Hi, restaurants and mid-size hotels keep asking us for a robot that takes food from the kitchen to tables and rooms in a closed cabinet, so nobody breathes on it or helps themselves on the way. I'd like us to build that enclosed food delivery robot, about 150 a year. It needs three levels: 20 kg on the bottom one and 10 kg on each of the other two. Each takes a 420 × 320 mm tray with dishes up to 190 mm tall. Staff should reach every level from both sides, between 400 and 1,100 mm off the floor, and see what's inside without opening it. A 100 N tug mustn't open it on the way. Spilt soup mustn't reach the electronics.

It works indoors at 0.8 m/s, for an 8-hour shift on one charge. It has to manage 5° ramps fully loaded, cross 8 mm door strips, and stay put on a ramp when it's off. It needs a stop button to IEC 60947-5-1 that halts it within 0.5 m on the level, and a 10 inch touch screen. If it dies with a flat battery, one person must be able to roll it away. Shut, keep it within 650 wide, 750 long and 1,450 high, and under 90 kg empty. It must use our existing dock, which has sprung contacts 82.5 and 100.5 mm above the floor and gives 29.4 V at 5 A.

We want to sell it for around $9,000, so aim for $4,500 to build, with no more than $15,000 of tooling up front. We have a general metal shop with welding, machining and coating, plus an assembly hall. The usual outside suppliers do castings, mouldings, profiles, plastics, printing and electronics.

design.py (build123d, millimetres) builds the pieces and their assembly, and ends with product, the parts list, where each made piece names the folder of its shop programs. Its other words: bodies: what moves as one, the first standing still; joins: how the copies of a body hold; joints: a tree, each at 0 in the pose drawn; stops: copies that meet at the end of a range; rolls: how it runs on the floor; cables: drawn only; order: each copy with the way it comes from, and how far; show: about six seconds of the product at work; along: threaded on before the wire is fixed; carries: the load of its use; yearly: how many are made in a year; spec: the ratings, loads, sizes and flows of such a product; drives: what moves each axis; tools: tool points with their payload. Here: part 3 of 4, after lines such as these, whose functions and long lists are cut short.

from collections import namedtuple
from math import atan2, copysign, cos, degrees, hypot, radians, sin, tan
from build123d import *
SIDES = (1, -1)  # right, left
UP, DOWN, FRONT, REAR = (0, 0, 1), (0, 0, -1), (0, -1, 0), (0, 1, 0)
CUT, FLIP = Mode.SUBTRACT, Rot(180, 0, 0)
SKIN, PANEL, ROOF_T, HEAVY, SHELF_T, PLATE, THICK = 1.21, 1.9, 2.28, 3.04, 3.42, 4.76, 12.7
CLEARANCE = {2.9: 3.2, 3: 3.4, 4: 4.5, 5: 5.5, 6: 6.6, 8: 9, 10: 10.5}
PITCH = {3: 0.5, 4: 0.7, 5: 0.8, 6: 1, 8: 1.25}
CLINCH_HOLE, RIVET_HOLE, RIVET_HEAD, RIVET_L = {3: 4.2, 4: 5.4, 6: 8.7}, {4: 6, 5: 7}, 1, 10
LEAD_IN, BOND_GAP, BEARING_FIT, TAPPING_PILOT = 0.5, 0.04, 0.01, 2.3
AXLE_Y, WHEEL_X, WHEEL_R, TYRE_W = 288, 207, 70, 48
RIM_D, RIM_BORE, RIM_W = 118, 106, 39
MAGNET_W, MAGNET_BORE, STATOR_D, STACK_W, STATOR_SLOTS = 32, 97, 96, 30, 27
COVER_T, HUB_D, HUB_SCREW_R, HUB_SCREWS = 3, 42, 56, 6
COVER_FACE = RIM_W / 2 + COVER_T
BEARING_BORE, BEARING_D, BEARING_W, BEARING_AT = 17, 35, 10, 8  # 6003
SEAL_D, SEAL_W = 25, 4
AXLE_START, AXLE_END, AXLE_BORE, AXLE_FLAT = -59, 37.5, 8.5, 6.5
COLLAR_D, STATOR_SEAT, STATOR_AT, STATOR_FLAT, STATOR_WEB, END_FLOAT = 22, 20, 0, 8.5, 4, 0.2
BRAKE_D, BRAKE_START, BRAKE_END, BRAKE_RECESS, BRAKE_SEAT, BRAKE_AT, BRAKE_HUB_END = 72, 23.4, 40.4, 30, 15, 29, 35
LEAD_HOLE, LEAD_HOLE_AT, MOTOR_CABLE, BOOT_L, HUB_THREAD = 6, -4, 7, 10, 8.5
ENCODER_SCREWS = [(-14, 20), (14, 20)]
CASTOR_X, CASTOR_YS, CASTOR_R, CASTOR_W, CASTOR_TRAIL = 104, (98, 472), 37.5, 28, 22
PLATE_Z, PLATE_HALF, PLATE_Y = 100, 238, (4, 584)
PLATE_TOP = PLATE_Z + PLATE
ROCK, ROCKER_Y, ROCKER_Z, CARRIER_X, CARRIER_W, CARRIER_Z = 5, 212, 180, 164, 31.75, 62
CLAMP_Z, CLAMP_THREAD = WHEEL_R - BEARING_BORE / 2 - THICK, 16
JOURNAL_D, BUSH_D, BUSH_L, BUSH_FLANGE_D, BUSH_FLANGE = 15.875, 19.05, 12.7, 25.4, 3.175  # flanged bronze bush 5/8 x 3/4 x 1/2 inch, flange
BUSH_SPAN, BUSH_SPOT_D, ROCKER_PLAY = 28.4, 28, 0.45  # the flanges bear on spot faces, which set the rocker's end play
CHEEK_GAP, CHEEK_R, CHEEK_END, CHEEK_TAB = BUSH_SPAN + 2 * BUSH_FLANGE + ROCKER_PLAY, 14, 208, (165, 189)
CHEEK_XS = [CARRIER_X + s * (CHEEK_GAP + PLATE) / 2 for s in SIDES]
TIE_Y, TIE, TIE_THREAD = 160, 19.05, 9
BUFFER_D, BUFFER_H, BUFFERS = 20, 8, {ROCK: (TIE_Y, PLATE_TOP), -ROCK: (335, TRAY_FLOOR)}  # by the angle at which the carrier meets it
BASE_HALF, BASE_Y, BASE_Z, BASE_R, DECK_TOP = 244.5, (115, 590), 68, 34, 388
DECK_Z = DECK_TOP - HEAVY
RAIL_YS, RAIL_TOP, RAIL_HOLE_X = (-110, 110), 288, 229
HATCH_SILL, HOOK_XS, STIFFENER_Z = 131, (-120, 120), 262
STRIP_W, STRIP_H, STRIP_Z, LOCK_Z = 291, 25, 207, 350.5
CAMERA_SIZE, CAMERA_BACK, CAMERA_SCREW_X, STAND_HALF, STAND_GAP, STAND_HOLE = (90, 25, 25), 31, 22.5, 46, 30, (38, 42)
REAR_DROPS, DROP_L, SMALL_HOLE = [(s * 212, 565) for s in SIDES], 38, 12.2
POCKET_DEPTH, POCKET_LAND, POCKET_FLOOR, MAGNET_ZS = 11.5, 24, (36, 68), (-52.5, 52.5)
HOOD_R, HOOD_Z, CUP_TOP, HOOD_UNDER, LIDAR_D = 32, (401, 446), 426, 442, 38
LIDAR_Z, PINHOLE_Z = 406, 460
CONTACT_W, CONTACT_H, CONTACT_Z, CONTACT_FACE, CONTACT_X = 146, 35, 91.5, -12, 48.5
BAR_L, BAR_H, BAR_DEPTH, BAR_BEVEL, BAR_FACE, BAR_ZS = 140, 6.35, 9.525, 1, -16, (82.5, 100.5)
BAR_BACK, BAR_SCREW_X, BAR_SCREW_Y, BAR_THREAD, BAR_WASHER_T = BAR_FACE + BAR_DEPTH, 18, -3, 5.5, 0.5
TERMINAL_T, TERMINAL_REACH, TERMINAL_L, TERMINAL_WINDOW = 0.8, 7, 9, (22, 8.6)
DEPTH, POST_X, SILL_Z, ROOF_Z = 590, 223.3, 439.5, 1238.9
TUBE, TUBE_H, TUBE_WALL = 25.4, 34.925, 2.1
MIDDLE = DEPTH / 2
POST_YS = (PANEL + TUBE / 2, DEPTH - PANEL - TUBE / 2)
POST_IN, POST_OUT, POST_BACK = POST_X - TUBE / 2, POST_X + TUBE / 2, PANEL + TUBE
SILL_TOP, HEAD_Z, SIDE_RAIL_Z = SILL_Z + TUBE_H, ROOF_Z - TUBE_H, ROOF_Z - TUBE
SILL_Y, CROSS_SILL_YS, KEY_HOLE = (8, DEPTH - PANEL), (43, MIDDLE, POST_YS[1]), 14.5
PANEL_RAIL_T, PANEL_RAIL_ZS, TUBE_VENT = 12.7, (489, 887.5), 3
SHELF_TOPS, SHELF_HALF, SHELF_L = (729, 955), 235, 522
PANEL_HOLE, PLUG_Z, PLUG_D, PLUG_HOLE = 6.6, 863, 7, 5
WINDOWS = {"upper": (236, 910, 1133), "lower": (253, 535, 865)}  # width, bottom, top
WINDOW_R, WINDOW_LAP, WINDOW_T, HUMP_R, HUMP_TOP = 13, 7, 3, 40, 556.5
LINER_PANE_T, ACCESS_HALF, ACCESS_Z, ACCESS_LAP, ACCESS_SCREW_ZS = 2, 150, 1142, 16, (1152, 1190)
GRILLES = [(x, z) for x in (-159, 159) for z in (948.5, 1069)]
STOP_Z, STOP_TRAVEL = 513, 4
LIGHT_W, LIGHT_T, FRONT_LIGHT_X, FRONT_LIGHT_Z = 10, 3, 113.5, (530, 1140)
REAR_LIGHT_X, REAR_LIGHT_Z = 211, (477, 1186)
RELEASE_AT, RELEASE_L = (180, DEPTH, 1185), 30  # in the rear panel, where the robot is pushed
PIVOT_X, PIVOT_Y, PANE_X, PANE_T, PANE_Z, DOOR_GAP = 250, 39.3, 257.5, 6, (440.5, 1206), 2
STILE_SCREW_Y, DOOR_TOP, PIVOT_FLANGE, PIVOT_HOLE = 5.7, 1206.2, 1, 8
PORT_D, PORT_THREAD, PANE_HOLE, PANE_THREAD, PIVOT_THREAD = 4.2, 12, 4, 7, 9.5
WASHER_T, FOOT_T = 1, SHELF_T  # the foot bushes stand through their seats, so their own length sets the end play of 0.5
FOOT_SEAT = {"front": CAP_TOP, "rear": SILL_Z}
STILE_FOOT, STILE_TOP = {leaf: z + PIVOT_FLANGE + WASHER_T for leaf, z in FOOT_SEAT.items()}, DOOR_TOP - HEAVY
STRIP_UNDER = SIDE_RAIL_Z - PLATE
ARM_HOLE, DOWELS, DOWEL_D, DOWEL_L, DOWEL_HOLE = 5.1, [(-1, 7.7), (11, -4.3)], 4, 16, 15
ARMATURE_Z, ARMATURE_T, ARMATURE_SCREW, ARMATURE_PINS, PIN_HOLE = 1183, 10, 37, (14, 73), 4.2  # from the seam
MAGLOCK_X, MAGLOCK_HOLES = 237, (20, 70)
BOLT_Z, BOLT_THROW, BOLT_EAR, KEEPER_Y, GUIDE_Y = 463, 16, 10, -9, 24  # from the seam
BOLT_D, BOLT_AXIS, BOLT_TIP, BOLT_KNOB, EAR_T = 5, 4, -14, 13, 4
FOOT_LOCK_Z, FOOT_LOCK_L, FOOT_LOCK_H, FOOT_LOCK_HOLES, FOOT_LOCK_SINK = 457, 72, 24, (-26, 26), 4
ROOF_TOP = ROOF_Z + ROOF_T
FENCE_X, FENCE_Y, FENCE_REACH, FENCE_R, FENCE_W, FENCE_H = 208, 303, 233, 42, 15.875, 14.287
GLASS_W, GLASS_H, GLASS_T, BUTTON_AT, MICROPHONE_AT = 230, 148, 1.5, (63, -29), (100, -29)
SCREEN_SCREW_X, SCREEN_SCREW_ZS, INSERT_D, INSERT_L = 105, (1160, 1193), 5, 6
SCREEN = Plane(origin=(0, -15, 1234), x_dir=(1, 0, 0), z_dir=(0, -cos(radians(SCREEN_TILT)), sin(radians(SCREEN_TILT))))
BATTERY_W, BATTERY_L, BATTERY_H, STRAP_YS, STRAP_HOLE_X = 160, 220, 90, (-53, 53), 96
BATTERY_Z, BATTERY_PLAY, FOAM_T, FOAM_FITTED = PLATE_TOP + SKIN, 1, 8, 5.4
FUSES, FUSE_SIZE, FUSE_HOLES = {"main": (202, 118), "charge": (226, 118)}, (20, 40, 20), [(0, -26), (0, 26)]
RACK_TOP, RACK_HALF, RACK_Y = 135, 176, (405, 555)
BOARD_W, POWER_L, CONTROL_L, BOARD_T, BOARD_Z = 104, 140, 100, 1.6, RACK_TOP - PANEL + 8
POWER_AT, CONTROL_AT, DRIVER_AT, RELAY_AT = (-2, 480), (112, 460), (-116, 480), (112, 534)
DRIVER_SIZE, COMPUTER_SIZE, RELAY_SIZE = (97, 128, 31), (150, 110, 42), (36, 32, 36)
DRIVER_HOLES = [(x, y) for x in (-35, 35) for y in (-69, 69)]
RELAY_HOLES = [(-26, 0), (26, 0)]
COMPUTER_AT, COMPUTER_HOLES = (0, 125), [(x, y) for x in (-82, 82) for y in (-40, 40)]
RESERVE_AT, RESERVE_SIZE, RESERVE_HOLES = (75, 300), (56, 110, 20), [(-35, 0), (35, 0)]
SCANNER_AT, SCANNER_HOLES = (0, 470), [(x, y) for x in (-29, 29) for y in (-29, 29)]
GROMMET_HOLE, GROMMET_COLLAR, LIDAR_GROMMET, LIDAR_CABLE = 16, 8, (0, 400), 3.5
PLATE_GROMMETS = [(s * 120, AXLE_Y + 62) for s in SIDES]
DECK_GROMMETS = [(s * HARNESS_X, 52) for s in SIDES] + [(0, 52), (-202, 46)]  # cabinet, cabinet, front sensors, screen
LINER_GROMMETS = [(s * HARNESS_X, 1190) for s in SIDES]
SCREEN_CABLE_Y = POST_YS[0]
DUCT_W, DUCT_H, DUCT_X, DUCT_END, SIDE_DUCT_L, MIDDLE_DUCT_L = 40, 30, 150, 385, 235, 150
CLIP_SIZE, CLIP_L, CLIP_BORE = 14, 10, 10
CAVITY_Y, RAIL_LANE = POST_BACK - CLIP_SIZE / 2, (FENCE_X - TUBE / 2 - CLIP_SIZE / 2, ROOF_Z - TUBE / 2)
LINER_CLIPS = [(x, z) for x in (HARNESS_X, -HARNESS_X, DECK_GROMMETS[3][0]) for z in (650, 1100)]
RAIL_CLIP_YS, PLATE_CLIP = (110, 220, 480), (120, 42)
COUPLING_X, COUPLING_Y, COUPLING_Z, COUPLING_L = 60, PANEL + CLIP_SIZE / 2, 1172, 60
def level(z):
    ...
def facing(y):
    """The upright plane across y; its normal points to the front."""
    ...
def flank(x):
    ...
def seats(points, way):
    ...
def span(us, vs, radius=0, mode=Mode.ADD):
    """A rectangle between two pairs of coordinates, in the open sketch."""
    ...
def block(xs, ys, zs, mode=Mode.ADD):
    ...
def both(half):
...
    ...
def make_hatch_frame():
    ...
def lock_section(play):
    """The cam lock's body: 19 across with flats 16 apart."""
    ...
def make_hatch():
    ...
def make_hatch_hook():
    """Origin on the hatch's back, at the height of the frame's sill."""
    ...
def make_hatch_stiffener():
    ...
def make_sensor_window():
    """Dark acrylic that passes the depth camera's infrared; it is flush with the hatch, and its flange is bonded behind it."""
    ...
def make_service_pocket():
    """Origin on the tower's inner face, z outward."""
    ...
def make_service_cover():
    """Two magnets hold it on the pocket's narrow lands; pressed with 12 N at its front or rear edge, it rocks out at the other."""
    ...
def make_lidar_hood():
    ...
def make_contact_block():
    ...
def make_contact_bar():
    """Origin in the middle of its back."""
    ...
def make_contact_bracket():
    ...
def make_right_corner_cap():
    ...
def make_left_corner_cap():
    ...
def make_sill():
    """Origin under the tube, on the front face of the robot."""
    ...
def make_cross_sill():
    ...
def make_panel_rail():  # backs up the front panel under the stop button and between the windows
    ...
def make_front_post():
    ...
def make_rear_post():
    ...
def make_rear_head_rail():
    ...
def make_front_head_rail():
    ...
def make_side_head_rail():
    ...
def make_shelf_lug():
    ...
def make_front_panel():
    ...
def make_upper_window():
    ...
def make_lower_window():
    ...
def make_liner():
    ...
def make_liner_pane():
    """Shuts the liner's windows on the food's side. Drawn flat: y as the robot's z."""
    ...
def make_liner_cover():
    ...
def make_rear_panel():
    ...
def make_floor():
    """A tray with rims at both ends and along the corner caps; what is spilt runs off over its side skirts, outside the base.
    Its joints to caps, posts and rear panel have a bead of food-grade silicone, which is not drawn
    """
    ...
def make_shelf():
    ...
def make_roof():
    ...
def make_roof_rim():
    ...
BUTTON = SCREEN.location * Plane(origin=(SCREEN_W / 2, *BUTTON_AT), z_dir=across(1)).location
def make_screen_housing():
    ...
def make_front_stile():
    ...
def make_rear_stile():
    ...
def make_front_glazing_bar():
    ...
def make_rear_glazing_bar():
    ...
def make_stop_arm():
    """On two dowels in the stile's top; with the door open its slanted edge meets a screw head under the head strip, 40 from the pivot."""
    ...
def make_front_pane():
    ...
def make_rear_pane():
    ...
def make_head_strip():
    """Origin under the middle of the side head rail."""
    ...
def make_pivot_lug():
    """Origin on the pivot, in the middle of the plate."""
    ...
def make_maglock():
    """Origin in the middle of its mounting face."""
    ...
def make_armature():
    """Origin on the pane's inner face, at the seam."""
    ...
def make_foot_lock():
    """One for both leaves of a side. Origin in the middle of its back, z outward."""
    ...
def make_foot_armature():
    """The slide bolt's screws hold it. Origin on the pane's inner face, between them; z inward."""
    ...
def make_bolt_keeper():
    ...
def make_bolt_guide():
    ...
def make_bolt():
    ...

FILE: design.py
# ---------------------------------------------------------------- bought units

def make_screw(standard):
    kind, size = standard.split()
    d, length = (float(v) for v in size.lstrip("M").split("x"))
    r, tip = d / 2, 0.8 * d if kind == "TAPPING" else 0.12 * d
    head_r, head_h = {"ISO7380": ({3: 2.85, 4: 3.8, 5: 4.75, 6: 5.25, 8: 7}.get(d), 0.55 * d), "ISO4762": (0.75 * d + 0.5, d),
                      "ISO7045": ({4: 4, 5: 4.75}.get(d), {4: 3.1, 5: 3.7}.get(d)), "ISO10642": (1.12 * d, 0), "TAPPING": (2.75, 2.4), "ISO7379": (5, length + 4.5)}[kind]
    shoulder, length = (length, PIVOT_THREAD) if kind == "ISO7379" else (0, length)  # a shoulder screw is named by its shoulder's length
    with BuildPart() as screw:
        with BuildSketch(Plane.XZ):
            with BuildLine():
                shank = [(0, head_h), (0, -length), (max(r - tip, 0.3), -length), (r, tip - length)]
                if kind in ("ISO7380", "TAPPING"):
                    Polyline((0.4 * head_r, head_h), *shank, (r, 0), (head_r, 0), (head_r, 0.15 * head_h))
                    ThreePointArc((head_r, 0.15 * head_h), (0.75 * head_r, 0.7 * head_h), (0.4 * head_r, head_h))
                elif kind == "ISO7045":
                    Polyline((0.6 * head_r, head_h), *shank, (r, 0), (head_r, 0), (head_r, 0.45 * head_h))
                    ThreePointArc((head_r, 0.45 * head_h), (0.85 * head_r, 0.8 * head_h), (0.6 * head_r, head_h))
                elif kind == "ISO10642":
                    Polyline(*shank, (r, r - head_r), (head_r, 0), close=True)
                elif shoulder:
                    Polyline(*shank, (r, 0), (2.99, 0), (2.99, shoulder), (head_r, shoulder), (head_r, head_h), close=True)
                else:
                    Polyline(*shank, (r, 0), (head_r, 0), (head_r, head_h - 0.1 * d), (head_r - 0.1 * d, head_h), close=True)
            make_face()
        revolve(axis=Axis.Z)
        with BuildSketch(level(head_h)):
            if kind == "ISO7045":  # cross recess
                for angle in both(45):
                    Rectangle(d, 0.2 * d, angle)
            else:
                RegularPolygon(0.375 * d if kind == "ISO4762" else 0.31 * d, 6, major_radius=False)
        extrude(amount=-0.35 * d, mode=CUT)
    return screw.part


def make_clinch_nut(d):
    """Origin on the sheet's far face."""
    body, height = {3: (6.3, 1.5), 4: (7.9, 2), 6: (11, 4)}[d]
    return simple([(d / 2, -0.9), (CLINCH_HOLE[d] / 2, -0.9), (CLINCH_HOLE[d] / 2, 0), (body / 2, 0), (body / 2, height), (d / 2, height)])


def make_rivet_nut(d):  # its bulge behind the wall is left off
    r, start, end = RIVET_HOLE[d] / 2, TUBE_WALL, RIVET_L
    return simple([(r - 0.6, 0), (r + RIVET_HEAD, 0), (r, -RIVET_HEAD), (r, -end), (d / 2, -end), (d / 2, -start), (r - 0.6, -start)])


def make_rocker_nut():
    with BuildPart() as nut:
        with BuildSketch():
            RegularPolygon(8, 6, major_radius=False)
        extrude(amount=8.4)
        turn([(0, 8.4), (7.5, 8.4), (6.4, 11.4), (0, 11.4)])
        bore([FLIP], 10, 11.4)
    return nut.part


def make_ring_terminal():
    """Origin on the bar's back; its barrel is bent up."""
    with BuildPart() as terminal:
        with BuildSketch():
            Circle(3.3)
            span((0, TERMINAL_REACH), both(2))
            Circle(1.6, mode=CUT)
        extrude(amount=TERMINAL_T)
        bore([Pos(TERMINAL_REACH, 0, TERMINAL_L)], 4.4, TERMINAL_L, Mode.ADD)
    return terminal.part


def make_grommet(t, collar=0, cable_d=0):
    """Origin on one face of a sheet of thickness t. A collar on the other keeps liquid out; a cone on that seals on a single cable."""
    r, inside, top = GROMMET_HOLE / 2, 6.5, t + collar
    with BuildPart() as grommet:
        turn([(inside, -1.5), (r + 2.5, -1.5), (r + 2.5, 0), (r, 0), (r, t), (r + 2.5, t), (r + 2.5, t + 1.5), (inside, t + 1.5)])
        if collar:
            turn(ring(2 * r, 2 * inside, t, top))
        if cable_d:
            turn([(inside, top), (r, top), (cable_d / 2 + 1, top + 4), (cable_d / 2, top + 4), (cable_d / 2, top + 3)])
    return grommet.part


def make_duct(length):
    """Origin on its base, at its rear end; it hangs under the deck."""
    wall = 1.5
    with BuildPart() as duct:
        block(both(DUCT_W / 2), (-length, 0), (-DUCT_H, 0))
        block(both(DUCT_W / 2 - wall), (-length, 0), (wall - DUCT_H, -wall), CUT)
        with Locations((0, -length / 2, -DUCT_H / 2)), GridLocations(1, 20, 1, length // 20):
            Box(DUCT_W, 8, DUCT_H - 10, mode=CUT)
    return duct.part


def make_cable_clip():
    """Origin on its adhesive foot; the cables run along y."""
    with BuildPart() as clip:
        block(both(CLIP_SIZE / 2), both(CLIP_L / 2), (0, CLIP_SIZE))
        bore(seats([(0, CLIP_L / 2, CLIP_SIZE / 2)], REAR), CLIP_BORE, CLIP_L)
        block(both(1), both(CLIP_L), (CLIP_SIZE / 2, CLIP_SIZE), CUT)
    return clip.part


def make_battery():
    with BuildPart() as battery:
        block(both(BATTERY_W / 2), both(BATTERY_L / 2), (0, BATTERY_H))
        chamfer(battery.edges(), 3)
        block(both(12), (-BATTERY_L / 2 - 6, -BATTERY_L / 2), (62, 74))  # its socket faces the hatch
    return battery.part


def flanged_case(size, foot, holes, fins=0):
    """A case on a mounting plate 3 thick, with cooling fins on top."""
    with BuildPart() as case:
        with BuildSketch():
            RectangleRounded(*foot, 4)
            with Locations(*holes):
                Circle(CLEARANCE[4] / 2, mode=CUT)
        extrude(amount=3)
        with BuildSketch():
            RectangleRounded(*size[:2], 3)
        extrude(amount=size[2])
        if fins:
            with Locations((0, 0, size[2])), GridLocations(size[0] / (fins + 1), 1, fins, 1):
                Box(5, size[1], 10, mode=CUT)
    return case.part


def make_scanner():
    with BuildPart() as lidar:
        with BuildSketch():
            RectangleRounded(77, 77, 12)
        extrude(amount=18)
        turn([(0, 18), (36, 18), (35, 36), (32, 39), (0, 39)])
        bore([FLIP * Pos(x, y, 0) for x, y in SCANNER_HOLES], 3, 7)
    return lidar.part


def make_front_lidar():
    r = LIDAR_D / 2
    with BuildPart() as lidar:
        turn([(0, 0), (r, 0), (r, 21), (r - 1.5, 21), (r - 1.5, 22), (r, 22), (r, 34), (r - 1, 35), (0, 35)])
        bore([Pos(0, 0, -LIDAR_Z) * p for p in LIDAR_SCREWS.places], 3, 10)
    return lidar.part


def make_depth_camera():
    """Origin in the middle of its back; it looks to the front."""
    width, depth, height = CAMERA_SIZE
    with BuildPart() as camera:
        with BuildSketch(facing(0)):
            SlotOverall(width, height)
        extrude(amount=depth)
        bore(seats([(x, -depth, 0) for x in (-25, 0, 25)], FRONT), 9, 1)  # two lenses and the projector
        bore(seats([(x, 0, 0) for x in both(CAMERA_SCREW_X)], REAR), 3, 5)
    return camera.part


def make_display():
    with BuildPart() as display:
        with BuildSketch():
            RectangleRounded(GLASS_W, GLASS_H, 2)
        extrude(amount=-GLASS_T)
        block(both(GLASS_W / 2 - 4), both(GLASS_H / 2 - 4), (-6, -GLASS_T))
        block(both(80), (32, 66), (-22, -6))  # computer, radio and amplifier
    return display.part


def make_light(zs):
    with BuildPart() as strip:
        block(both(LIGHT_W / 2), (-LIGHT_T, 0), (0, zs[1] - zs[0]))
    return strip.part


def make_lock_body():
    """Cam lock: origin on the hatch's face, z toward the front."""
    with BuildPart() as body:
        turn([(0, 0), (11, 0), (11, 1.5), (9.8, 3), (0, 3)])
        with BuildSketch():
            lock_section(0)
        extrude(amount=-14)
        bore([Pos(0, 0, 3)], 13.1, 17)
        bore([Pos(0, 0, 3)], 16.1, 2)
    return body.part


def make_lock_plug():
    with BuildPart() as plug:
        turn([(0, 3), (8, 3), (8, 1), (6.5, 1), (6.5, -16), (0, -16)])
        block(both(3.5), both(3.5), (-17.9, -16))
        with Locations(Pos(0, 0, 3) * Rot(0, 0, 45)):
            Box(9, 1.4, 10, mode=CUT)  # keyway
        bore([FLIP * Pos(0, 0, 18)], 4, 10)
    return plug.part


def make_lock_nut():
    with BuildPart() as nut:
        with BuildSketch(level(-SKIN)):
            RegularPolygon(11, 6, major_radius=False)
            Circle(9.5, mode=CUT)
        extrude(amount=-3.5)
    return nut.part


def make_lock_cam():
    bearing = -SKIN - PANEL - 1.3  # 0.3 behind the hatch frame
    with BuildPart() as cam:
        fold(flank(-8), [(-9, -17), (14.5, -17), (14.5, bearing), (26, bearing)], 2, 16, [1, 1])
        block(both(3.55), both(3.55), (-18, -16), CUT)
    return cam.part


def panel_device(flange_d, proud, body_d, depth):
    """A round switch or socket: origin on the panel's face, z outward."""
    return [(0, proud), (flange_d / 2, proud), (flange_d / 2, 0), (body_d / 2, 0), (body_d / 2, -depth), (0, -depth)]


def make_main_switch():
    with BuildPart() as switch:
        turn(panel_device(28, 3, 22, 19))
        block(both(3), both(12), (3, 8.5))
    return switch.part


def make_brake_release():
    with BuildPart() as switch:
        turn(panel_device(15, 3, 12, RELEASE_L))
        block(both(0.7), both(3), (-8, 3), CUT)  # keyway
    return switch.part


def make_panel_nut(d, t=0):
    with BuildPart() as nut:
        with BuildSketch(level(-t)):
            RegularPolygon(d / 2 + 1.5, 6, major_radius=False)
            Circle(d / 2, mode=CUT)
        extrude(amount=-3)
    return nut.part


STOP_BODY = [(5.05, 13), (10.5, 13), (11.5, 0), (8, 0), (8, -21), (0, -21), (0, 1), (5.05, 1)]
STOP_HEAD = [(0, 1 + STOP_TRAVEL), (5, 1 + STOP_TRAVEL), (5, 13 + STOP_TRAVEL), (12, 13 + STOP_TRAVEL), (12, 26), (11, 27), (0, 27)]
SPEAKER = [(18, 0), (21, 0), (21, -4), (17, -5), (11, -10), (11, -16), (0, -16), (0, -3), (6, -4), (18, -1)]
PIVOT_BUSH = [(3.03, PIVOT_FLANGE), (6, PIVOT_FLANGE), (6, 0), (4.04, 0), (4.04, -4.2), (3.7, -4.5), (3.03, -4.5)]
ROCKER_BUSH = [(JOURNAL_D / 2 + 0.02, BUSH_FLANGE), (BUSH_FLANGE_D / 2, BUSH_FLANGE), (BUSH_FLANGE_D / 2, 0), (BUSH_D / 2 + 0.02, 0),
               (BUSH_D / 2 + 0.02, BUSH_FLANGE - BUSH_L + LEAD_IN), (BUSH_D / 2 - LEAD_IN, BUSH_FLANGE - BUSH_L), (JOURNAL_D / 2 + 0.02, BUSH_FLANGE - BUSH_L)]
SLEEVE_L = ROOF_TOP - HEAD_Z + 2
CABLE_SLEEVE = [(6.5, 1.5), (9.3, 1.5), (9.3, 0), (GROMMET_HOLE / 2 + 0.2, 0), (GROMMET_HOLE / 2 + 0.2, -SLEEVE_L), (6.5, -SLEEVE_L)]
AXLE_BOOT = [(MOTOR_CABLE / 2, BOOT_L), (AXLE_BORE / 2 + 0.1, BOOT_L), (AXLE_BORE / 2 + 0.1, 0), (6, 0), (6, -2), (4.5, -BOOT_L), (MOTOR_CABLE / 2, -BOOT_L)]
CLIPS = ([Pos(x, POST_BACK, z) * Rot(90, 0, 0) for x, z in LINER_CLIPS]
         + [Pos(s * (FENCE_X - TUBE / 2), y, RAIL_LANE[1]) * Rot(0, -90 * s, 0) for s in SIDES for y in RAIL_CLIP_YS] + [Pos(*PLATE_CLIP, PLATE_TOP) * Rot(0, 0, 90)]
         + [Plane(origin=(s * COUPLING_X, PANEL, COUPLING_Z), x_dir=UP, z_dir=REAR).location for s in SIDES])
HOLE_PLUG = [(0, 0.8), (PLUG_D / 2 - 1, 0.8), (PLUG_D / 2, 0.3), (PLUG_D / 2, 0), (PLUG_HOLE / 2 + 0.2, 0), (PLUG_HOLE / 2 + 0.2, -1.2), (PLUG_HOLE / 2 - 0.3, -1.7), (0, -1.7)]
COUPLING_HALF = [(0, 0.5), (3.1, 0.5), (3.1, COUPLING_L / 2), (4, COUPLING_L / 2), (CLIP_BORE / 2, COUPLING_L / 2 - 10)]
COUPLING = COUPLING_HALF + [(r, -z) for r, z in COUPLING_HALF[::-1]]
DOWEL = [(0, 0), (DOWEL_D / 2 - 0.4, 0), (DOWEL_D / 2, 0.4), (DOWEL_D / 2, DOWEL_L - 0.4), (DOWEL_D / 2 - 0.4, DOWEL_L), (0, DOWEL_L)]
PIVOT_BUSHES = [place for d in DOORS for place in seats([pivot(d, STRIP_UNDER)], DOWN) + seats([pivot(d, FOOT_SEAT[d.leaf])], UP)]
ON_FRONT = Rot(90, 0, 0)

def fitted(standard):
    screw = make_screw(standard)
    return [place * screw for place in SCREWS[standard]]


def at(places, piece):
    return [place * piece for place in places]


if __name__ == "__main__":
    castors = [Pos(x, y, 0) for x, y in CASTORS]
    bearings = [wheel * face * Pos(0, 0, BEARING_AT) for wheel in WHEELS for face in (FLIP, Pos())]
    straps = [Pos(0, AXLE_Y + y, BATTERY_Z) for y in STRAP_YS]
    lock, stop = Pos(0, 0, LOCK_Z) * ON_FRONT, Pos(0, 0, STOP_Z) * ON_FRONT
    pocket_floors = [pocket * Pos(0, 0, SKIN - POCKET_DEPTH) for pocket in POCKETS]
    release, = seats([RELEASE_AT], REAR)
    rocker_nuts = [rocker * Pos(0, 0, CHEEK_GAP / 2 + PLATE) for rocker in ROCKERS]
    bolts = [on_door(d, (d.side * (PANE_X + PANE_T), MIDDLE, BOLT_Z)) for d in DOORS[:2]]
    panes = [flank(s * (PANE_X + PANE_T / 2) - PANE_T / 2).location for s in SIDES]
    stiles = [on_door(d, pivot(d, stile_middle(d.leaf))) for d in DOORS]
    assembly = Compound(children=[
        Location() * make_base_plate(),  # Base plate-1
        Location() * make_belly_tray(),  # Belly tray-1
        *at(castors, make_castor_plate()),  # Castor plate
        *at(castors, make_castor_fork()),  # Castor fork
        *at([c * Pos(0, CASTOR_TRAIL, CASTOR_R) for c in castors], make_castor_wheel()),  # Castor wheel
        *at([flank(s * x).location for s in SIDES for x in CHEEK_XS], make_rocker_cheek()),  # Rocker cheek
        *at([Pos(s * CARRIER_X, y, z) for s in SIDES for y, z in BUFFERS.values()], simple(ring(BUFFER_D, 0, 0, BUFFER_H))),  # Rocker buffer
        *at([flank(s * CARRIER_X).location for s in SIDES], make_carrier()),  # Carrier
        *at([rocker * face * Pos(0, 0, BUSH_SPAN / 2) for rocker in ROCKERS for face in (Pos(), FLIP)], simple(ROCKER_BUSH)),  # Rocker bush
        *at(ROCKERS, make_rocker_sleeve()),  # Rocker sleeve
        *at(rocker_nuts, simple(ring(20, CLEARANCE[10], 0, 2))),  # Rocker washer
        *at([place * Pos(0, 0, 2) for place in rocker_nuts], make_rocker_nut()),  # Rocker nut
        *at(FEET, make_castor_foot()),  # Castor foot
        *at([Pos(s * CARRIER_X, TIE_Y, ROCKER_Z) for s in SIDES], make_cheek_tie()),  # Cheek tie
        *at([strut * Pos(0, 0, CLAMP_Z) for strut in STRUTS], make_axle_cap()),  # Axle cap
        *at(WHEELS, make_axle()),  # Axle
        *at([wheel * Pos(0, 0, AXLE_START) for wheel in WHEELS], simple(AXLE_BOOT)),  # Axle boot
        *at([wheel * Pos(0, 0, LEAD_HOLE_AT) * Rot(90 * s, 0, 0) for wheel in WHEELS for s in SIDES],
            simple(ring(LEAD_HOLE + 0.2, 4.6, AXLE_BORE / 2, COLLAR_D / 2 + 1))),  # Lead sleeve
        *at(WHEELS, simple(ring(AXLE_BORE + 0.2, 6.5, AXLE_END - 6, AXLE_END))),  # Brake lead sleeve
        *at(WHEELS, make_stator()),  # Stator
        *at(WHEELS, simple(ring(RIM_BORE - 0.06, MAGNET_BORE, *both(MAGNET_W / 2)))),  # Magnet ring
        *at(WHEELS, make_wheel_rim()),  # Wheel rim
        *at([wheel * FLIP for wheel in WHEELS], make_hub_cover()),  # Hub cover
        *at(WHEELS, make_outer_hub_cover()),  # Outer hub cover
        *at(bearings, simple(ring(22.8, BEARING_BORE, 0, BEARING_W))),  # Bearing inner ring
        *at(bearings, simple(ring(BEARING_D, 23.3, 0, BEARING_W))),  # Bearing outer ring
        *at([wheel * FLIP for wheel in WHEELS], simple(ring(SEAL_D + 0.08, SEAT_D, COVER_FACE - SEAL_W, COVER_FACE))),  # Lip seal
        *at([wheel * FLIP for wheel in WHEELS], simple(ring(52, HUB_D + BOND_GAP, BEARING_AT + 0.5, SPIGOT_Z))),  # Encoder ring
        *at(WHEELS, make_encoder_head()),  # Encoder head
        *at(WHEELS, make_brake_disc()),  # Brake disc
        *at(WHEELS, make_brake_body()),  # Brake body
        *at([wheel * Pos(0, 0, BRAKE_HUB_END) for wheel in WHEELS], make_circlip()),  # Circlip
        *at(WHEELS, make_brake_cap()),  # Brake cap
        *at(WHEELS, make_tyre()),  # Tyre
        *at(GUARDS, make_mudguard()),  # Mudguard
        *at(DROP_SEATS, simple(panel_device(17, 3, 12, DROP_L))),  # Drop sensor
        Location() * make_camera_stand(),  # Camera stand-1
        Pos(0, CAMERA_BACK, STRIP_Z) * make_depth_camera(),  # Depth camera-1
        Pos(0, AXLE_Y, PLATE_TOP) * make_battery_tray(),  # Battery tray-1
        Pos(0, AXLE_Y, BATTERY_Z) * make_battery(),  # Battery-1
        *at(straps, make_battery_strap()),  # Battery strap
        *at([strap * Pos(0, 0, BATTERY_H + FOAM_FITTED - FOAM_T) for strap in straps], make_battery_pad()),  # Battery pad
        Pos(*FUSES["main"], PLATE_TOP) * flanged_case(FUSE_SIZE, (20, 64), FUSE_HOLES),  # Main fuse-1
        Pos(*FUSES["charge"], PLATE_TOP) * flanged_case(FUSE_SIZE, (20, 64), FUSE_HOLES),  # Charge fuse-1
        Location() * make_electronics_tray(),  # Electronics tray-1
        *at([Pos(p) for p in BOARD_POSTS], simple(ring(4.2, 3, 0, 8))),  # Standoff
        Pos(*POWER_AT, BOARD_Z) * make_power_board(),  # Power board-1
        Pos(*CONTROL_AT, BOARD_Z) * make_control_board(),  # Control board-1
        Pos(*DRIVER_AT, RACK_TOP) * flanged_case(DRIVER_SIZE, (97, 150), DRIVER_HOLES, 8),  # Motor driver-1
        Pos(*RELAY_AT, RACK_TOP) * flanged_case(RELAY_SIZE, (64, 20), RELAY_HOLES),  # Drive relay-1
        *at([Pos(x, y, PLATE_TOP) for x, y in COLUMNS], make_column()),  # Column
        Location() * make_deck(),  # Deck-1
        Pos(*COMPUTER_AT, DECK_Z) * FLIP * flanged_case(COMPUTER_SIZE, (176, 110), COMPUTER_HOLES, 12),  # Computer-1
        Pos(*RESERVE_AT, DECK_Z) * FLIP * flanged_case(RESERVE_SIZE, (84, 110), RESERVE_HOLES),  # Reserve battery-1
        Pos(*SCANNER_AT, DECK_TOP) * make_scanner(),  # Slot lidar-1
        *at([Pos(x, y, PLATE_Z) for x, y in PLATE_GROMMETS], make_grommet(PLATE)),  # Plate grommet
        *at([Pos(x, y, DECK_Z) for x, y in DECK_GROMMETS], make_grommet(HEAVY, GROMMET_COLLAR)),  # Deck grommet
        Pos(*LIDAR_GROMMET, DECK_Z) * make_grommet(HEAVY, GROMMET_COLLAR / 2, LIDAR_CABLE),  # Sealing grommet-1
        *at([Pos(s * DUCT_X, DUCT_END, DECK_Z) for s in SIDES], make_duct(SIDE_DUCT_L)),  # Side duct
        Pos(0, DUCT_END, DECK_Z) * make_duct(MIDDLE_DUCT_L),  # Middle duct-1
        *at(CLIPS, make_cable_clip()),  # Cable clip
        Location() * make_rear_cover(),  # Rear cover-1
        Location() * make_fuse_cover(),  # Fuse cover-1
        *at([wheel * Pos(0, 0, BASE_HALF - WHEEL_X) for wheel in WHEELS], make_wheel_cover()),  # Wheel cover
        *at([side * Pos(0, y, 0) for side in ARCHES for y in RAIL_YS], make_cover_rail()),  # Cover rail
        *at(ARCHES, make_crown_hook()),  # Crown hook
        Location() * make_slot_wall(),  # Slot wall-1
        *at([Pos(x, y, DECK_TOP) for x, y in COLUMNS[:4]], make_riser()),  # Riser
        Location() * make_tower_front(),  # Tower front-1
        Location() * make_right_tower_corner(),  # Right tower corner-1
        Location() * make_left_tower_corner(),  # Left tower corner-1
        Location() * make_hatch_frame(),  # Hatch frame-1
        *at(POCKETS, make_service_pocket()),  # Service pocket
        *at([pocket * half_turn(s) for pocket, s in zip(POCKETS, SIDES)], make_service_cover()),  # Service cover
        *at([pocket * Pos(0, z, -3) for pocket in POCKETS for z in MAGNET_ZS], simple(ring(6, 0, 0, 3))),  # Cover magnet
        pocket_floors[0] * make_main_switch(),  # Main switch-1
        pocket_floors[1] * simple(panel_device(27, 5, 22, 19)),  # Charge socket-1
        *at(pocket_floors, make_panel_nut(22, SKIN)),  # Switch nut
        release * make_brake_release(),  # Brake release-1
        *at([seat * Pos(0, 0, -t) for seat, t in zip([release, *DROP_SEATS], (PANEL, PANEL, PANEL, PLATE, PLATE))], make_panel_nut(12)),  # Panel nut M12
        Location() * make_hatch(),  # Hatch-1
        *at([Pos(x, SKIN, HATCH_SILL) for x in HOOK_XS], make_hatch_hook()),  # Hatch hook
        Pos(0, SKIN, STIFFENER_Z) * Rot(-90, 0, 0) * make_hatch_stiffener(),  # Hatch stiffener-1
        Pos(0, SKIN, STRIP_Z) * ON_FRONT * make_sensor_window(),  # Sensor window-1
        lock * make_lock_body(),  # Lock body-1
        lock * make_lock_plug(),  # Lock plug-1
        lock * make_lock_nut(),  # Lock nut-1
        lock * make_lock_cam(),  # Lock cam-1
        Location() * make_lidar_hood(),  # Lidar hood-1
        Pos(0, 0, LIDAR_Z) * make_front_lidar(),  # Front lidar-1
        Pos(0, SKIN, PINHOLE_Z) * ON_FRONT * simple(panel_device(3.9, 0.8, 14, 6)),  # Dock receiver-1
        *at([Pos(s * CONTACT_X, 0, 0) for s in SIDES], make_contact_bracket()),  # Contact bracket
        Location() * make_contact_block(),  # Contact block-1
        *at([Pos(0, BAR_BACK, z) for z in BAR_ZS], make_contact_bar()),  # Contact bar
        *at(BAR_SEATS, simple(ring(7, 3.2, 0, BAR_WASHER_T))),  # Bar washer
        *at(TERMINALS, make_ring_terminal()),  # Ring terminal
        *at([terminal * Pos(0, 0, TERMINAL_T) for terminal in TERMINALS], simple(ring(7, 3.2, 0, BAR_WASHER_T))),  # Spring washer
        Location() * make_right_corner_cap(),  # Right corner cap-1
        Location() * make_left_corner_cap(),  # Left corner cap-1
        *at([Pos(s * POST_X, 0, SILL_Z) for s in SIDES], make_sill()),  # Sill
        *at([Pos(s * POST_X, 0, SILL_Z + TUBE_WALL) for s in SIDES], make_load_plate()),  # Load plate
        *at([Pos(0, y, SILL_Z + TUBE_H / 2) for y in CROSS_SILL_YS], make_cross_sill()),  # Cross sill
        *at([Pos(s * POST_X, POST_YS[0], SILL_TOP) for s in SIDES], make_front_post()),  # Front post
        *at([Pos(s * POST_X, POST_YS[1], SILL_TOP) * half_turn(-1) for s in SIDES], make_rear_post()),  # Rear post
        *at([Pos(0, PANEL + PANEL_RAIL_T / 2, z) for z in PANEL_RAIL_ZS], make_panel_rail()),  # Panel rail
        Pos(0, POST_YS[0], HEAD_Z + TUBE_H / 2) * make_front_head_rail(),  # Front head rail-1
        Pos(0, POST_YS[1], HEAD_Z + TUBE_H / 2) * half_turn(-1) * make_rear_head_rail(),  # Rear head rail-1
        *at([Pos(s * FENCE_X, MIDDLE, ROOF_Z - TUBE / 2) for s in SIDES], make_side_head_rail()),  # Side head rail
        *at(LUGS, make_shelf_lug()),  # Shelf lug
        Location() * make_floor(),  # Floor-1
        *at([Pos(0, MIDDLE, z - SHELF_T) for z in SHELF_TOPS], make_shelf()),  # Shelf
        Location() * make_liner(),  # Liner-1
        facing(POST_BACK + SKIN + LINER_PANE_T).location * make_liner_pane(),  # Liner pane-1
        Location() * make_liner_cover(),  # Liner cover-1
        *at([Pos(x, POST_BACK + SKIN, z) * ON_FRONT for x, z in LINER_GROMMETS], make_grommet(SKIN)),  # Liner grommet
        *at([Pos(s * FRONT_LIGHT_X, POST_BACK, FRONT_LIGHT_Z[0]) for s in SIDES], make_light(FRONT_LIGHT_Z)),  # Front light

        *at([Pos(s * REAR_LIGHT_X, DEPTH - POST_BACK, REAR_LIGHT_Z[0]) for s in SIDES], make_light(REAR_LIGHT_Z)),  # Rear light
        Location() * make_front_panel(),  # Front panel-1
        *at(seats([(s * POST_X, 0, PLUG_Z) for s in SIDES], FRONT), simple(HOLE_PLUG)),  # Hole plug
        Pos(0, PANEL + WINDOW_T, sum(WINDOWS["upper"][1:]) / 2) * ON_FRONT * make_upper_window(),  # Upper window-1
        Pos(0, PANEL + WINDOW_T, sum(WINDOWS["lower"][1:]) / 2) * ON_FRONT * make_lower_window(),  # Lower window-1
        *at([Pos(x, PANEL, z) * ON_FRONT for x, z in GRILLES], simple(SPEAKER)),  # Speaker
        stop * simple(STOP_BODY),  # Stop switch-1
        stop * simple(STOP_HEAD),  # Stop button-1
        stop * make_panel_nut(16, PANEL),  # Stop nut-1
        Location() * make_rear_panel(),  # Rear panel-1
        Location() * make_roof(),  # Roof-1
        *at(FENCES, make_roof_rim()),  # Roof rim
        Location() * make_screen_housing(),  # Screen housing-1
        *at(INSERTS, simple(ring(INSERT_D, 4, -INSERT_L, 0))),  # Insert
        Pos(0, SCREEN_CABLE_Y, ROOF_TOP) * simple(CABLE_SLEEVE),  # Cable sleeve-1
        *at(seats([(s * COUPLING_X, COUPLING_Y, COUPLING_Z) for s in SIDES], across(1)), simple(COUPLING)),  # Screen plug
        SCREEN.location * make_display(),  # Display-1
        BUTTON * simple(panel_device(10, 2, 8, 12)),  # Wake button-1
        *at([Pos(s * FENCE_X, MIDDLE, STRIP_UNDER) * half_turn(s) for s in SIDES], make_head_strip()),  # Head strip
        *at([on_door(Door(d.side, -1, d.leaf), pivot(d, SILL_Z - FOOT_T / 2)) for d in DOORS[2:]], make_pivot_lug()),  # Pivot lug
        *at(PIVOT_BUSHES, simple(PIVOT_BUSH)),  # Pivot bush
        *at([Pos(d.side * MAGLOCK_X, from_seam(d, sum(MAGLOCK_HOLES) / 2), STRIP_UNDER) for d in DOORS], make_maglock()),  # Door lock
        *at([Pos(pivot(d, STILE_FOOT[d.leaf] - WASHER_T)) for d in DOORS], simple(ring(10, 5.3, 0, WASHER_T))),  # Pivot washer
        *at([Plane(origin=(s * POST_OUT, MIDDLE, FOOT_LOCK_Z), x_dir=REAR, z_dir=across(s)).location for s in SIDES], make_foot_lock()),  # Foot lock
        *at([Plane(origin=(d.side * PANE_X, bolt_screw_y(d), BOLT_Z), x_dir=REAR, z_dir=across(-d.side)).location for d in DOORS], make_foot_armature()),  # Foot armature
        *at([on_door(d, pivot(d, STILE_TOP + HEAVY / 2)) for d in DOORS], make_stop_arm()),  # Stop arm
        *at([Pos(pivot(d, DOOR_TOP - DOWEL_L)) * Pos(d.side * x, -d.end * y) for d in DOORS for x, y in DOWELS], simple(DOWEL)),  # Dowel pin
        *at(stiles[:2], make_front_stile()),  # Front stile
        *at(stiles[2:], make_rear_stile()),  # Rear stile
        *at(stiles[:2], make_front_glazing_bar()),  # Front glazing bar
        *at(stiles[2:], make_rear_glazing_bar()),  # Rear glazing bar
        *at(panes, make_front_pane()),  # Front pane
        *at(panes, make_rear_pane()),  # Rear pane
        *at([on_door(d, (d.side * PANE_X, MIDDLE, ARMATURE_Z)) for d in DOORS], make_armature()),  # Armature
        *at(bolts, make_bolt_keeper()),  # Bolt keeper
        *at(bolts, make_bolt_guide()),  # Bolt guide
        *at(bolts, make_bolt()),  # Bolt
        *at(NUTS["Clinch nut M3"], make_clinch_nut(3)),  # Clinch nut M3
        *at(NUTS["Clinch nut M4"], make_clinch_nut(4)),  # Clinch nut M4
        *at(NUTS["Clinch nut M6"], make_clinch_nut(6)),  # Clinch nut M6
        *at(NUTS["Rivet nut M4"], make_rivet_nut(4)),  # Rivet nut M4
        *at(NUTS["Rivet nut M5"], make_rivet_nut(5)),  # Rivet nut M5
        *fitted("ISO7380 M3x6"),  # Button screw M3x6
        *fitted("ISO7380 M3x8"),  # Button screw M3x8
        *fitted("ISO7380 M3x10"),  # Button screw M3x10
        *fitted("ISO7380 M3x12"),  # Button screw M3x12
        *fitted("ISO7380 M3x14"),  # Button screw M3x14
        *fitted("ISO7380 M4x6"),  # Button screw M4x6
        *fitted("ISO7380 M4x8"),  # Button screw M4x8
        *fitted("ISO7380 M4x10"),  # Button screw M4x10
        *fitted("ISO7380 M4x20"),  # Button screw M4x20
        *fitted("ISO7380 M4x25"),  # Button screw M4x25
        *fitted("ISO7380 M5x8"),  # Button screw M5x8
        *fitted("ISO7380 M5x12"),  # Button screw M5x12
        *fitted("ISO7380 M5x16"),  # Button screw M5x16
        *fitted("ISO7380 M5x20"),  # Button screw M5x20
        *fitted("ISO7380 M6x12"),  # Button screw M6x12
        *fitted("ISO7380 M6x16"),  # Button screw M6x16
        *fitted("ISO7380 M6x25"),  # Button screw M6x25
        *fitted("ISO7380 M8x20"),  # Button screw M8x20
        *fitted("ISO7045 M4x16"),  # Pan screw M4x16
        *fitted("ISO7045 M5x12"),  # Pan screw M5x12
        *fitted("ISO4762 M5x8"),  # Cap screw M5x8
        *fitted("ISO4762 M8x20"),  # Cap screw M8x20
        *fitted("ISO4762 M8x80"),  # Cap screw M8x80
        *fitted("ISO4762 M10x60"),  # Cap screw M10x60
        *fitted("ISO10642 M3x14"),  # Countersunk screw M3x14
        *fitted("ISO7379 M5x6"),  # Shoulder screw M5x6
        *fitted("ISO7379 M5x10"),  # Shoulder screw M5x10
        *fitted("TAPPING 2.9x9.5"),  # Tapping screw 2.9x9.5
    ])


# ---------------------------------------------------------------- the product

GREY, SLATE, BLACK, BLUE = "#30343a paint", "#3d4244 paint", "#1b1d21 paint", "#46557e paint"
STEEL, SHEET, ALU, BAR, PROFILE = "mild steel S235", "steel DC01", "aluminium 5052-H32", "aluminium 6061-T6", "aluminium 6063-T6"
MADE = [
    (STEEL, BLACK, "Base plate, Belly tray, Rocker cheek, Castor foot"),
    (STEEL, GREY, "Stop arm"),
    (STEEL, "zinc steel", "Axle cap, Cheek tie, Load plate, Foot armature"),
    ("hardened shaft steel", "steel", "Rocker sleeve"),
    ("steel C45", "blackened steel", "Axle"),
    (BAR, "aluminium", "Carrier, Column, Riser, Wheel rim, Hub cover, Outer hub cover, Brake cap"),
    (SHEET, "zinc steel", "Battery tray, Battery strap, Cover rail, Contact bracket, Mudguard, Camera stand"),
    (SHEET, GREY, "Rear cover, Fuse cover, Slot wall, Tower front, Right tower corner, Left tower corner, Hatch frame, Service pocket, Service cover, Hatch, Hatch hook, Hatch stiffener"),
    ("foam", "black foam", "Battery pad"),
    (ALU, "aluminium", "Electronics tray"),
    (ALU, GREY, "Deck"),
    (ALU, SLATE, "Front panel, Liner, Liner cover, Rear panel, Shelf lug"),
    (ALU, BLACK, "Roof, Head strip, Pivot lug"),
    (ALU, BLUE, "Shelf"),
    (SHEET, BLUE, "Floor"),
    ("FR4", "green plastic", "Power board, Control board"),
    ("ABS", "#30343a plastic", "Wheel cover, Crown hook"),
    ("acrylic", "#30343a plastic", "Sensor window"),
    ("PA12", "#30343a plastic", "Lidar hood, Contact block, Right corner cap, Left corner cap"),
    ("resin", BLACK, "Screen housing"),
    ("copper", "nickel", "Contact bar"),
    (PROFILE, SLATE, "Sill, Cross sill, Front post, Rear post, Panel rail, Front head rail, Rear head rail, Side head rail"),
    (PROFILE, GREY, "Front stile, Rear stile, Front glazing bar, Rear glazing bar"),
    ("aluminium 6061-T4", BLACK, "Roof rim"),
    ("acrylic", "#4a66a8 clear", "Upper window, Lower window, Front pane, Rear pane"),
    ("acrylic", "clear", "Liner pane"),
]


def unit(name, material, finish, grams, threads=()):
    return {"bought": name, "material": material, "finish": finish, "grams": grams, **({"threads": list(threads)} if threads else {})}


def thread(d, start, end, male=False, pitch=None):
    return {"male": male, "d": d, "pitch": pitch or PITCH[d], "from": list(start), "to": list(end)}


CASTOR = "plate castor 75 x 28, polyurethane, ball-race swivel, 50 kg"
MOTOR = "frameless outer-rotor brushless motor 106 x 30, 24 V 150 W, 7 N m, with Hall sensors"
BRAKE = "spring-applied brake 72 x 17 for a fixed axle, with counter plate and floating disc, 24 V 8 W, 5 N m"
ENCODER = "magnetic ring encoder, 4096 counts, 5 V"
CAM_LOCK, STOP = "cam lock 19 x 16, quarter turn", "emergency stop button 16 mm, latching, 2 NC, 24 V 3 A"
SLIDE_BOLT = "slide bolt 50 mm"
BOUGHT = {
    "Castor plate": unit(CASTOR, "steel", "zinc steel", 150),
    "Castor fork": unit(CASTOR, "steel", "#4a4a4a paint", 190),
    "Castor wheel": unit(CASTOR, "polyurethane", "#3c3c3c plastic", 140),
    "Rocker buffer": unit("self-adhesive rubber buffer 20 x 8", "rubber", "black rubber", 3),
    "Rocker bush": unit("flanged sintered bronze bearing 5/8 x 3/4 x 1/2 inch, flange 1 x 1/8 inch, oil filled", "sintered bronze", "brass", 10),
    "Rocker washer": {"bought": "ISO7089 M10"},
    "Rocker nut": {"bought": "ISO7040 M10"},
    "Lead sleeve": unit("silicone sleeve 6.2 x 4.6 x 8", "silicone", "black rubber", 0.1),
    "Brake lead sleeve": unit("silicone sleeve 8.7 x 6.5 x 6", "silicone", "black rubber", 0.2),
    "Axle boot": unit("strain relief boot for a 7 mm cable", "rubber", "black rubber", 1),
    "Stator": unit(MOTOR, "steel", "copper", 930, [thread(3, (x, y, STATOR_AT), (x, y, STATOR_WEB)) for x, y in ENCODER_SCREWS]),
    "Magnet ring": unit(MOTOR, "steel", "steel", 345),
    "Bearing inner ring": {"bought": "BEARING 6003"},
    "Bearing outer ring": {"bought": "BEARING 6003"},
    "Lip seal": unit("radial shaft seal 17 x 25 x 4", "rubber NBR", "black rubber", 3),
    "Encoder ring": unit(ENCODER, "steel", "blackened steel", 25),
    "Encoder head": unit(ENCODER, "PBT", "green plastic", 5),
    "Brake disc": unit(BRAKE, "steel", "steel", 35),
    "Brake body": unit(BRAKE, "steel", "blackened steel", 330),
    "Circlip": {**unit("circlip DIN 471 15 x 1", "spring steel", "blackened steel", 0.7), "flexible": True},
    "Tyre": unit("solid tyre 140 x 48, bore 118", "rubber", "#3a3a3a rubber", 230),
    "Battery": unit("lithium battery 25.9 V 35 Ah 906 Wh, 30 A, with protection board, thermistor and RS485 gauge", "ABS", "#1f5fb0 plastic", 4700),  # 70 cells 18650
    "Reserve battery": unit("reserve battery 27 V 1.4 Ah, 9 lithium cells CR123A, not rechargeable, with fuse", "ABS", "#1f5fb0 plastic", 190),
    "Main fuse": unit("bolt-down fuse holder with MIDI fuse 40 A, 32 V", "PA6", "black plastic", 30),
    "Charge fuse": unit("bolt-down fuse holder with blade fuse 7.5 A, 32 V", "PA6", "black plastic", 25),
    "Ring terminal": unit("crimp ring terminal M3 for 1.5 mm2, bent 90 deg, 15 A", "copper", "nickel", 0.7),
    "Spring washer": {"bought": "DIN137 M3"},
    "Bar washer": {"bought": "ISO7089 M3"},
    "Standoff": {"bought": "STANDOFF M3x8"},
    "Motor driver": unit("two-channel brushless servo driver 24 V, 15 A each, 30 A peak, RS485, quick-stop input", "aluminium", "black paint", 430),
    "Drive relay": unit("power relay 40 A, coil 12 V 1.8 W", "PBT", "black plastic", 60),
    "Computer": unit("fanless navigation computer 12 V 20 W with inertial unit", "aluminium", "aluminium", 750),
    "Slot lidar": unit("scanning lidar 360 deg, 30 m, 5 V 2 W", "PC", "black plastic", 190, [thread(3, (x, y, 0), (x, y, 7)) for x, y in SCANNER_HOLES]),
    "Front lidar": unit("scanning lidar 38 mm, 12 m, 5 V 1 W", "PC", "#101214 plastic", 45,
                        [thread(3, (p.position.X, p.position.Y, 0), (p.position.X, p.position.Y, 7)) for p in LIDAR_SCREWS.places]),
    "Depth camera": unit("infrared stereo depth camera 90 x 25 x 25, 87 x 58 deg, USB 5 V 2 W", "aluminium", "black paint", 72,
                         [thread(3, (x, 0, 0), (x, -5, 0)) for x in both(CAMERA_SCREW_X)]),
    "Drop sensor": unit("infrared time-of-flight distance switch M12, 1 m, 20 ms, open collector, 12 V 0.3 W", "brass", "nickel", 20, [thread(12, (0, 0, 0), (0, 0, -30), True, 1)]),
    "Brake release": unit("key switch 12 mm, spring return, 1 NO and 1 NC, 30 V 1 A", "brass", "nickel", 18, [thread(12, (0, 0, 0), (0, 0, -10), True, 1)]),
    "Panel nut M12": unit("panel nut M12x1", "brass", "nickel", 2, [thread(12, (0, 0, 0), (0, 0, -3), pitch=1)]),
    "Dock receiver": unit("infrared docking receiver 5 V", "PC", "black plastic", 2),
    "Plate grommet": unit("grommet 16 x 13 for 5 mm plate", "rubber", "black rubber", 2),
    "Deck grommet": unit("grommet 16 x 13 with collar, for 3 mm sheet", "rubber", "black rubber", 2),
    "Sealing grommet": unit("split sealing grommet 16 for a 3.5 mm cable and 3 mm sheet", "rubber", "black rubber", 2),
    "Liner grommet": unit("grommet 16 x 13 for 1.2 mm sheet", "rubber", "black rubber", 1),
    "Cable sleeve": unit("flanged cable sleeve 16 x 13 x 39", "rubber", "black rubber", 4),
    "Screen plug": unit("keyed in-line plug and socket M8, 8 poles, 30 V 1.5 A", "TPU", "black plastic", 12),
    "Hole plug": unit("blanking plug for a 5 mm hole", "rubber", "#4d5356 rubber", 0.1),
    "Side duct": unit("self-adhesive slotted wiring duct 40 x 30 with lid, 235 long", "PVC", "grey plastic", 55),
    "Middle duct": unit("self-adhesive slotted wiring duct 40 x 30 with lid, 150 long", "PVC", "grey plastic", 35),
    "Cable clip": unit("self-adhesive cable clip 10 mm", "PA6", "black plastic", 1),
    "Insert": {"bought": "INSERT M4x6"},  # resin doesn't melt, so its knurl is bedded in epoxy
    **{f"Clinch nut M{d}": {"bought": f"CLINCH M{d}"} for d in CLINCH_HOLE},
    **{f"Rivet nut M{d}": unit(f"countersunk rivet nut M{d}", "steel", "zinc steel", 0.3 * d, [thread(d, (0, 0, -TUBE_WALL), (0, 0, -RIVET_L))]) for d in RIVET_HOLE},
    "Cover magnet": {"bought": "MAGNET 6x3"},
    "Main switch": unit("rotary battery switch 22 mm, 32 V 40 A", "PA6", "red plastic", 35, [thread(22, (0, 0, 0), (0, 0, -12), True, 1)]),
    "Charge socket": unit("panel socket 22 mm, 2 poles, 30 V 10 A", "brass", "nickel", 30, [thread(22, (0, 0, 0), (0, 0, -12), True, 1)]),
    "Switch nut": unit("panel nut M22x1", "brass", "nickel", 4, [thread(22, (0, 0, -SKIN), (0, 0, -SKIN - 3), pitch=1)]),
    "Lock body": unit(CAM_LOCK, "zinc", "#3c4048 paint", 22, [thread(19, (0, 0, 0), (0, 0, -14), True, 1)]),
    "Lock plug": unit(CAM_LOCK, "zinc", "#3c4048 paint", 16, [thread(4, (0, 0, -17.9), (0, 0, -8))]),
    "Lock nut": unit("panel nut M19x1", "steel", "zinc steel", 4, [thread(19, (0, 0, -SKIN), (0, 0, -SKIN - 3.5), pitch=1)]),
    "Lock cam": unit("cranked cam 26 mm for a cam lock", "steel", "zinc steel", 10),
    "Front light": unit("LED strip in diffuser, cyan, 610 mm, 12 V 3 W", "silicone", "#7ffcf4 plastic", 25),
    "Rear light": unit("LED strip in diffuser, cyan, 710 mm, 12 V 3.5 W", "silicone", "#7ffcf4 plastic", 29),
    "Speaker": unit("loudspeaker 42 mm, 8 ohm 2 W, with adhesive gasket", "steel", "black plastic", 30),
    "Stop switch": unit(STOP, "PA6", "black plastic", 14, [thread(16, (0, 0, 0), (0, 0, -10), True, 1)]),
    "Stop button": unit(STOP, "PA6", "#e8242c plastic", 5),
    "Stop nut": unit("panel nut M16x1", "brass", "nickel", 3, [thread(16, (0, 0, -PANEL), (0, 0, -PANEL - 3), pitch=1)]),
    "Display": unit("touch panel computer 10.1 inch, 12 V 10 W, with radio and audio amplifier", "glass", "#2335b8 plastic", 520),
    "Wake button": unit("push button 8 mm, 12 V", "PA6", "black plastic", 2),
    "Pivot bush": unit("flanged plain bearing 6 x 8 x 5.5", "acetal (POM)", "black plastic", 0.3),
    "Door lock": unit("magnetic lock 60 kg, 12 V 1.5 W, with door sensor", "steel", "#23303f paint", 300,
                      [thread(4, (0, y, 0), (0, y, -8)) for y in both((MAGLOCK_HOLES[1] - MAGLOCK_HOLES[0]) / 2)]),
    "Armature": unit("armature plate 73 x 28 x 10 for a magnetic lock", "steel", "#23303f paint", 155, [thread(5, (0, -ARMATURE_SCREW, 0), (-8, -ARMATURE_SCREW, 0))]),
    "Foot lock": unit("slim magnetic lock 30 kg, potted, 12 V 1.5 W", "steel", "#23303f paint", 160),
    "Pivot washer": {"bought": "ISO7089 M5"},
    "Dowel pin": {"bought": f"ISO2338 {DOWEL_D}x{DOWEL_L}"},
    "Bolt keeper": unit("keeper for a slide bolt", "zinc", "black paint", 6, [thread(3, (0, KEEPER_Y, z), (EAR_T, KEEPER_Y, z)) for z in both(BOLT_EAR)]),
    "Bolt guide": unit(SLIDE_BOLT, "zinc", "black paint", 18, [thread(3, (0, GUIDE_Y, z), (EAR_T, GUIDE_Y, z)) for z in both(BOLT_EAR)]),
    "Bolt": unit(SLIDE_BOLT, "steel", "blackened steel", 8),
    **{screw_name(standard): {"bought": standard, "finish": "blackened steel"} for standard in SCREWS},
    **{f"Shoulder screw M5x{shoulder}": unit(f"shoulder screw 6 x {shoulder}, M5", "steel", "blackened steel", 5, [thread(5, (0, 0, 0), (0, 0, -PIVOT_THREAD), True)])
       for shoulder in (6, 10)},
}


def copies(piece, *numbers):
    return [f"{piece}-{n}" for n in numbers]


def each(pieces, n):
    return [f"{piece}-{n}" for piece in pieces.split(", ")]


def put(names, way=UP, travel=60):
    return {"put": [names] if isinstance(names, str) else list(names), "from": list(way), "travel": travel}


def lead(names, *path):
    return {"put": [names] if isinstance(names, str) else list(names), "path": [list(move) for move in path]}


def first(name):
    return {"put": [name]}


def group(name, *steps):
    return {"group": name, "steps": list(steps)}


def by_direction(fasteners, travel):
    """One step for each direction that the fasteners of a set come from."""
    ways = [tuple(round(v, 3) + 0 for v in Plane(place).z_dir) for place in fasteners.places]
    return [put([n for n, w in zip(fasteners.names, ways) if w == way], way, travel) for way in dict.fromkeys(ways)]


def drive(*sets, room=2):
    return [step for screw_set in sets for step in by_direction(screw_set, screw_set.length + room)]


def set_in(*sets):
    return [step for nut_set in sets for step in by_direction(nut_set, 12)]


bodies, joints, joins, stops, drives = {"frame": []}, [], [], [], []
HANDS = {1: "right", -1: "left"}
suspension, motors, wheel_covers, heads, doors = [], [], [], [], []
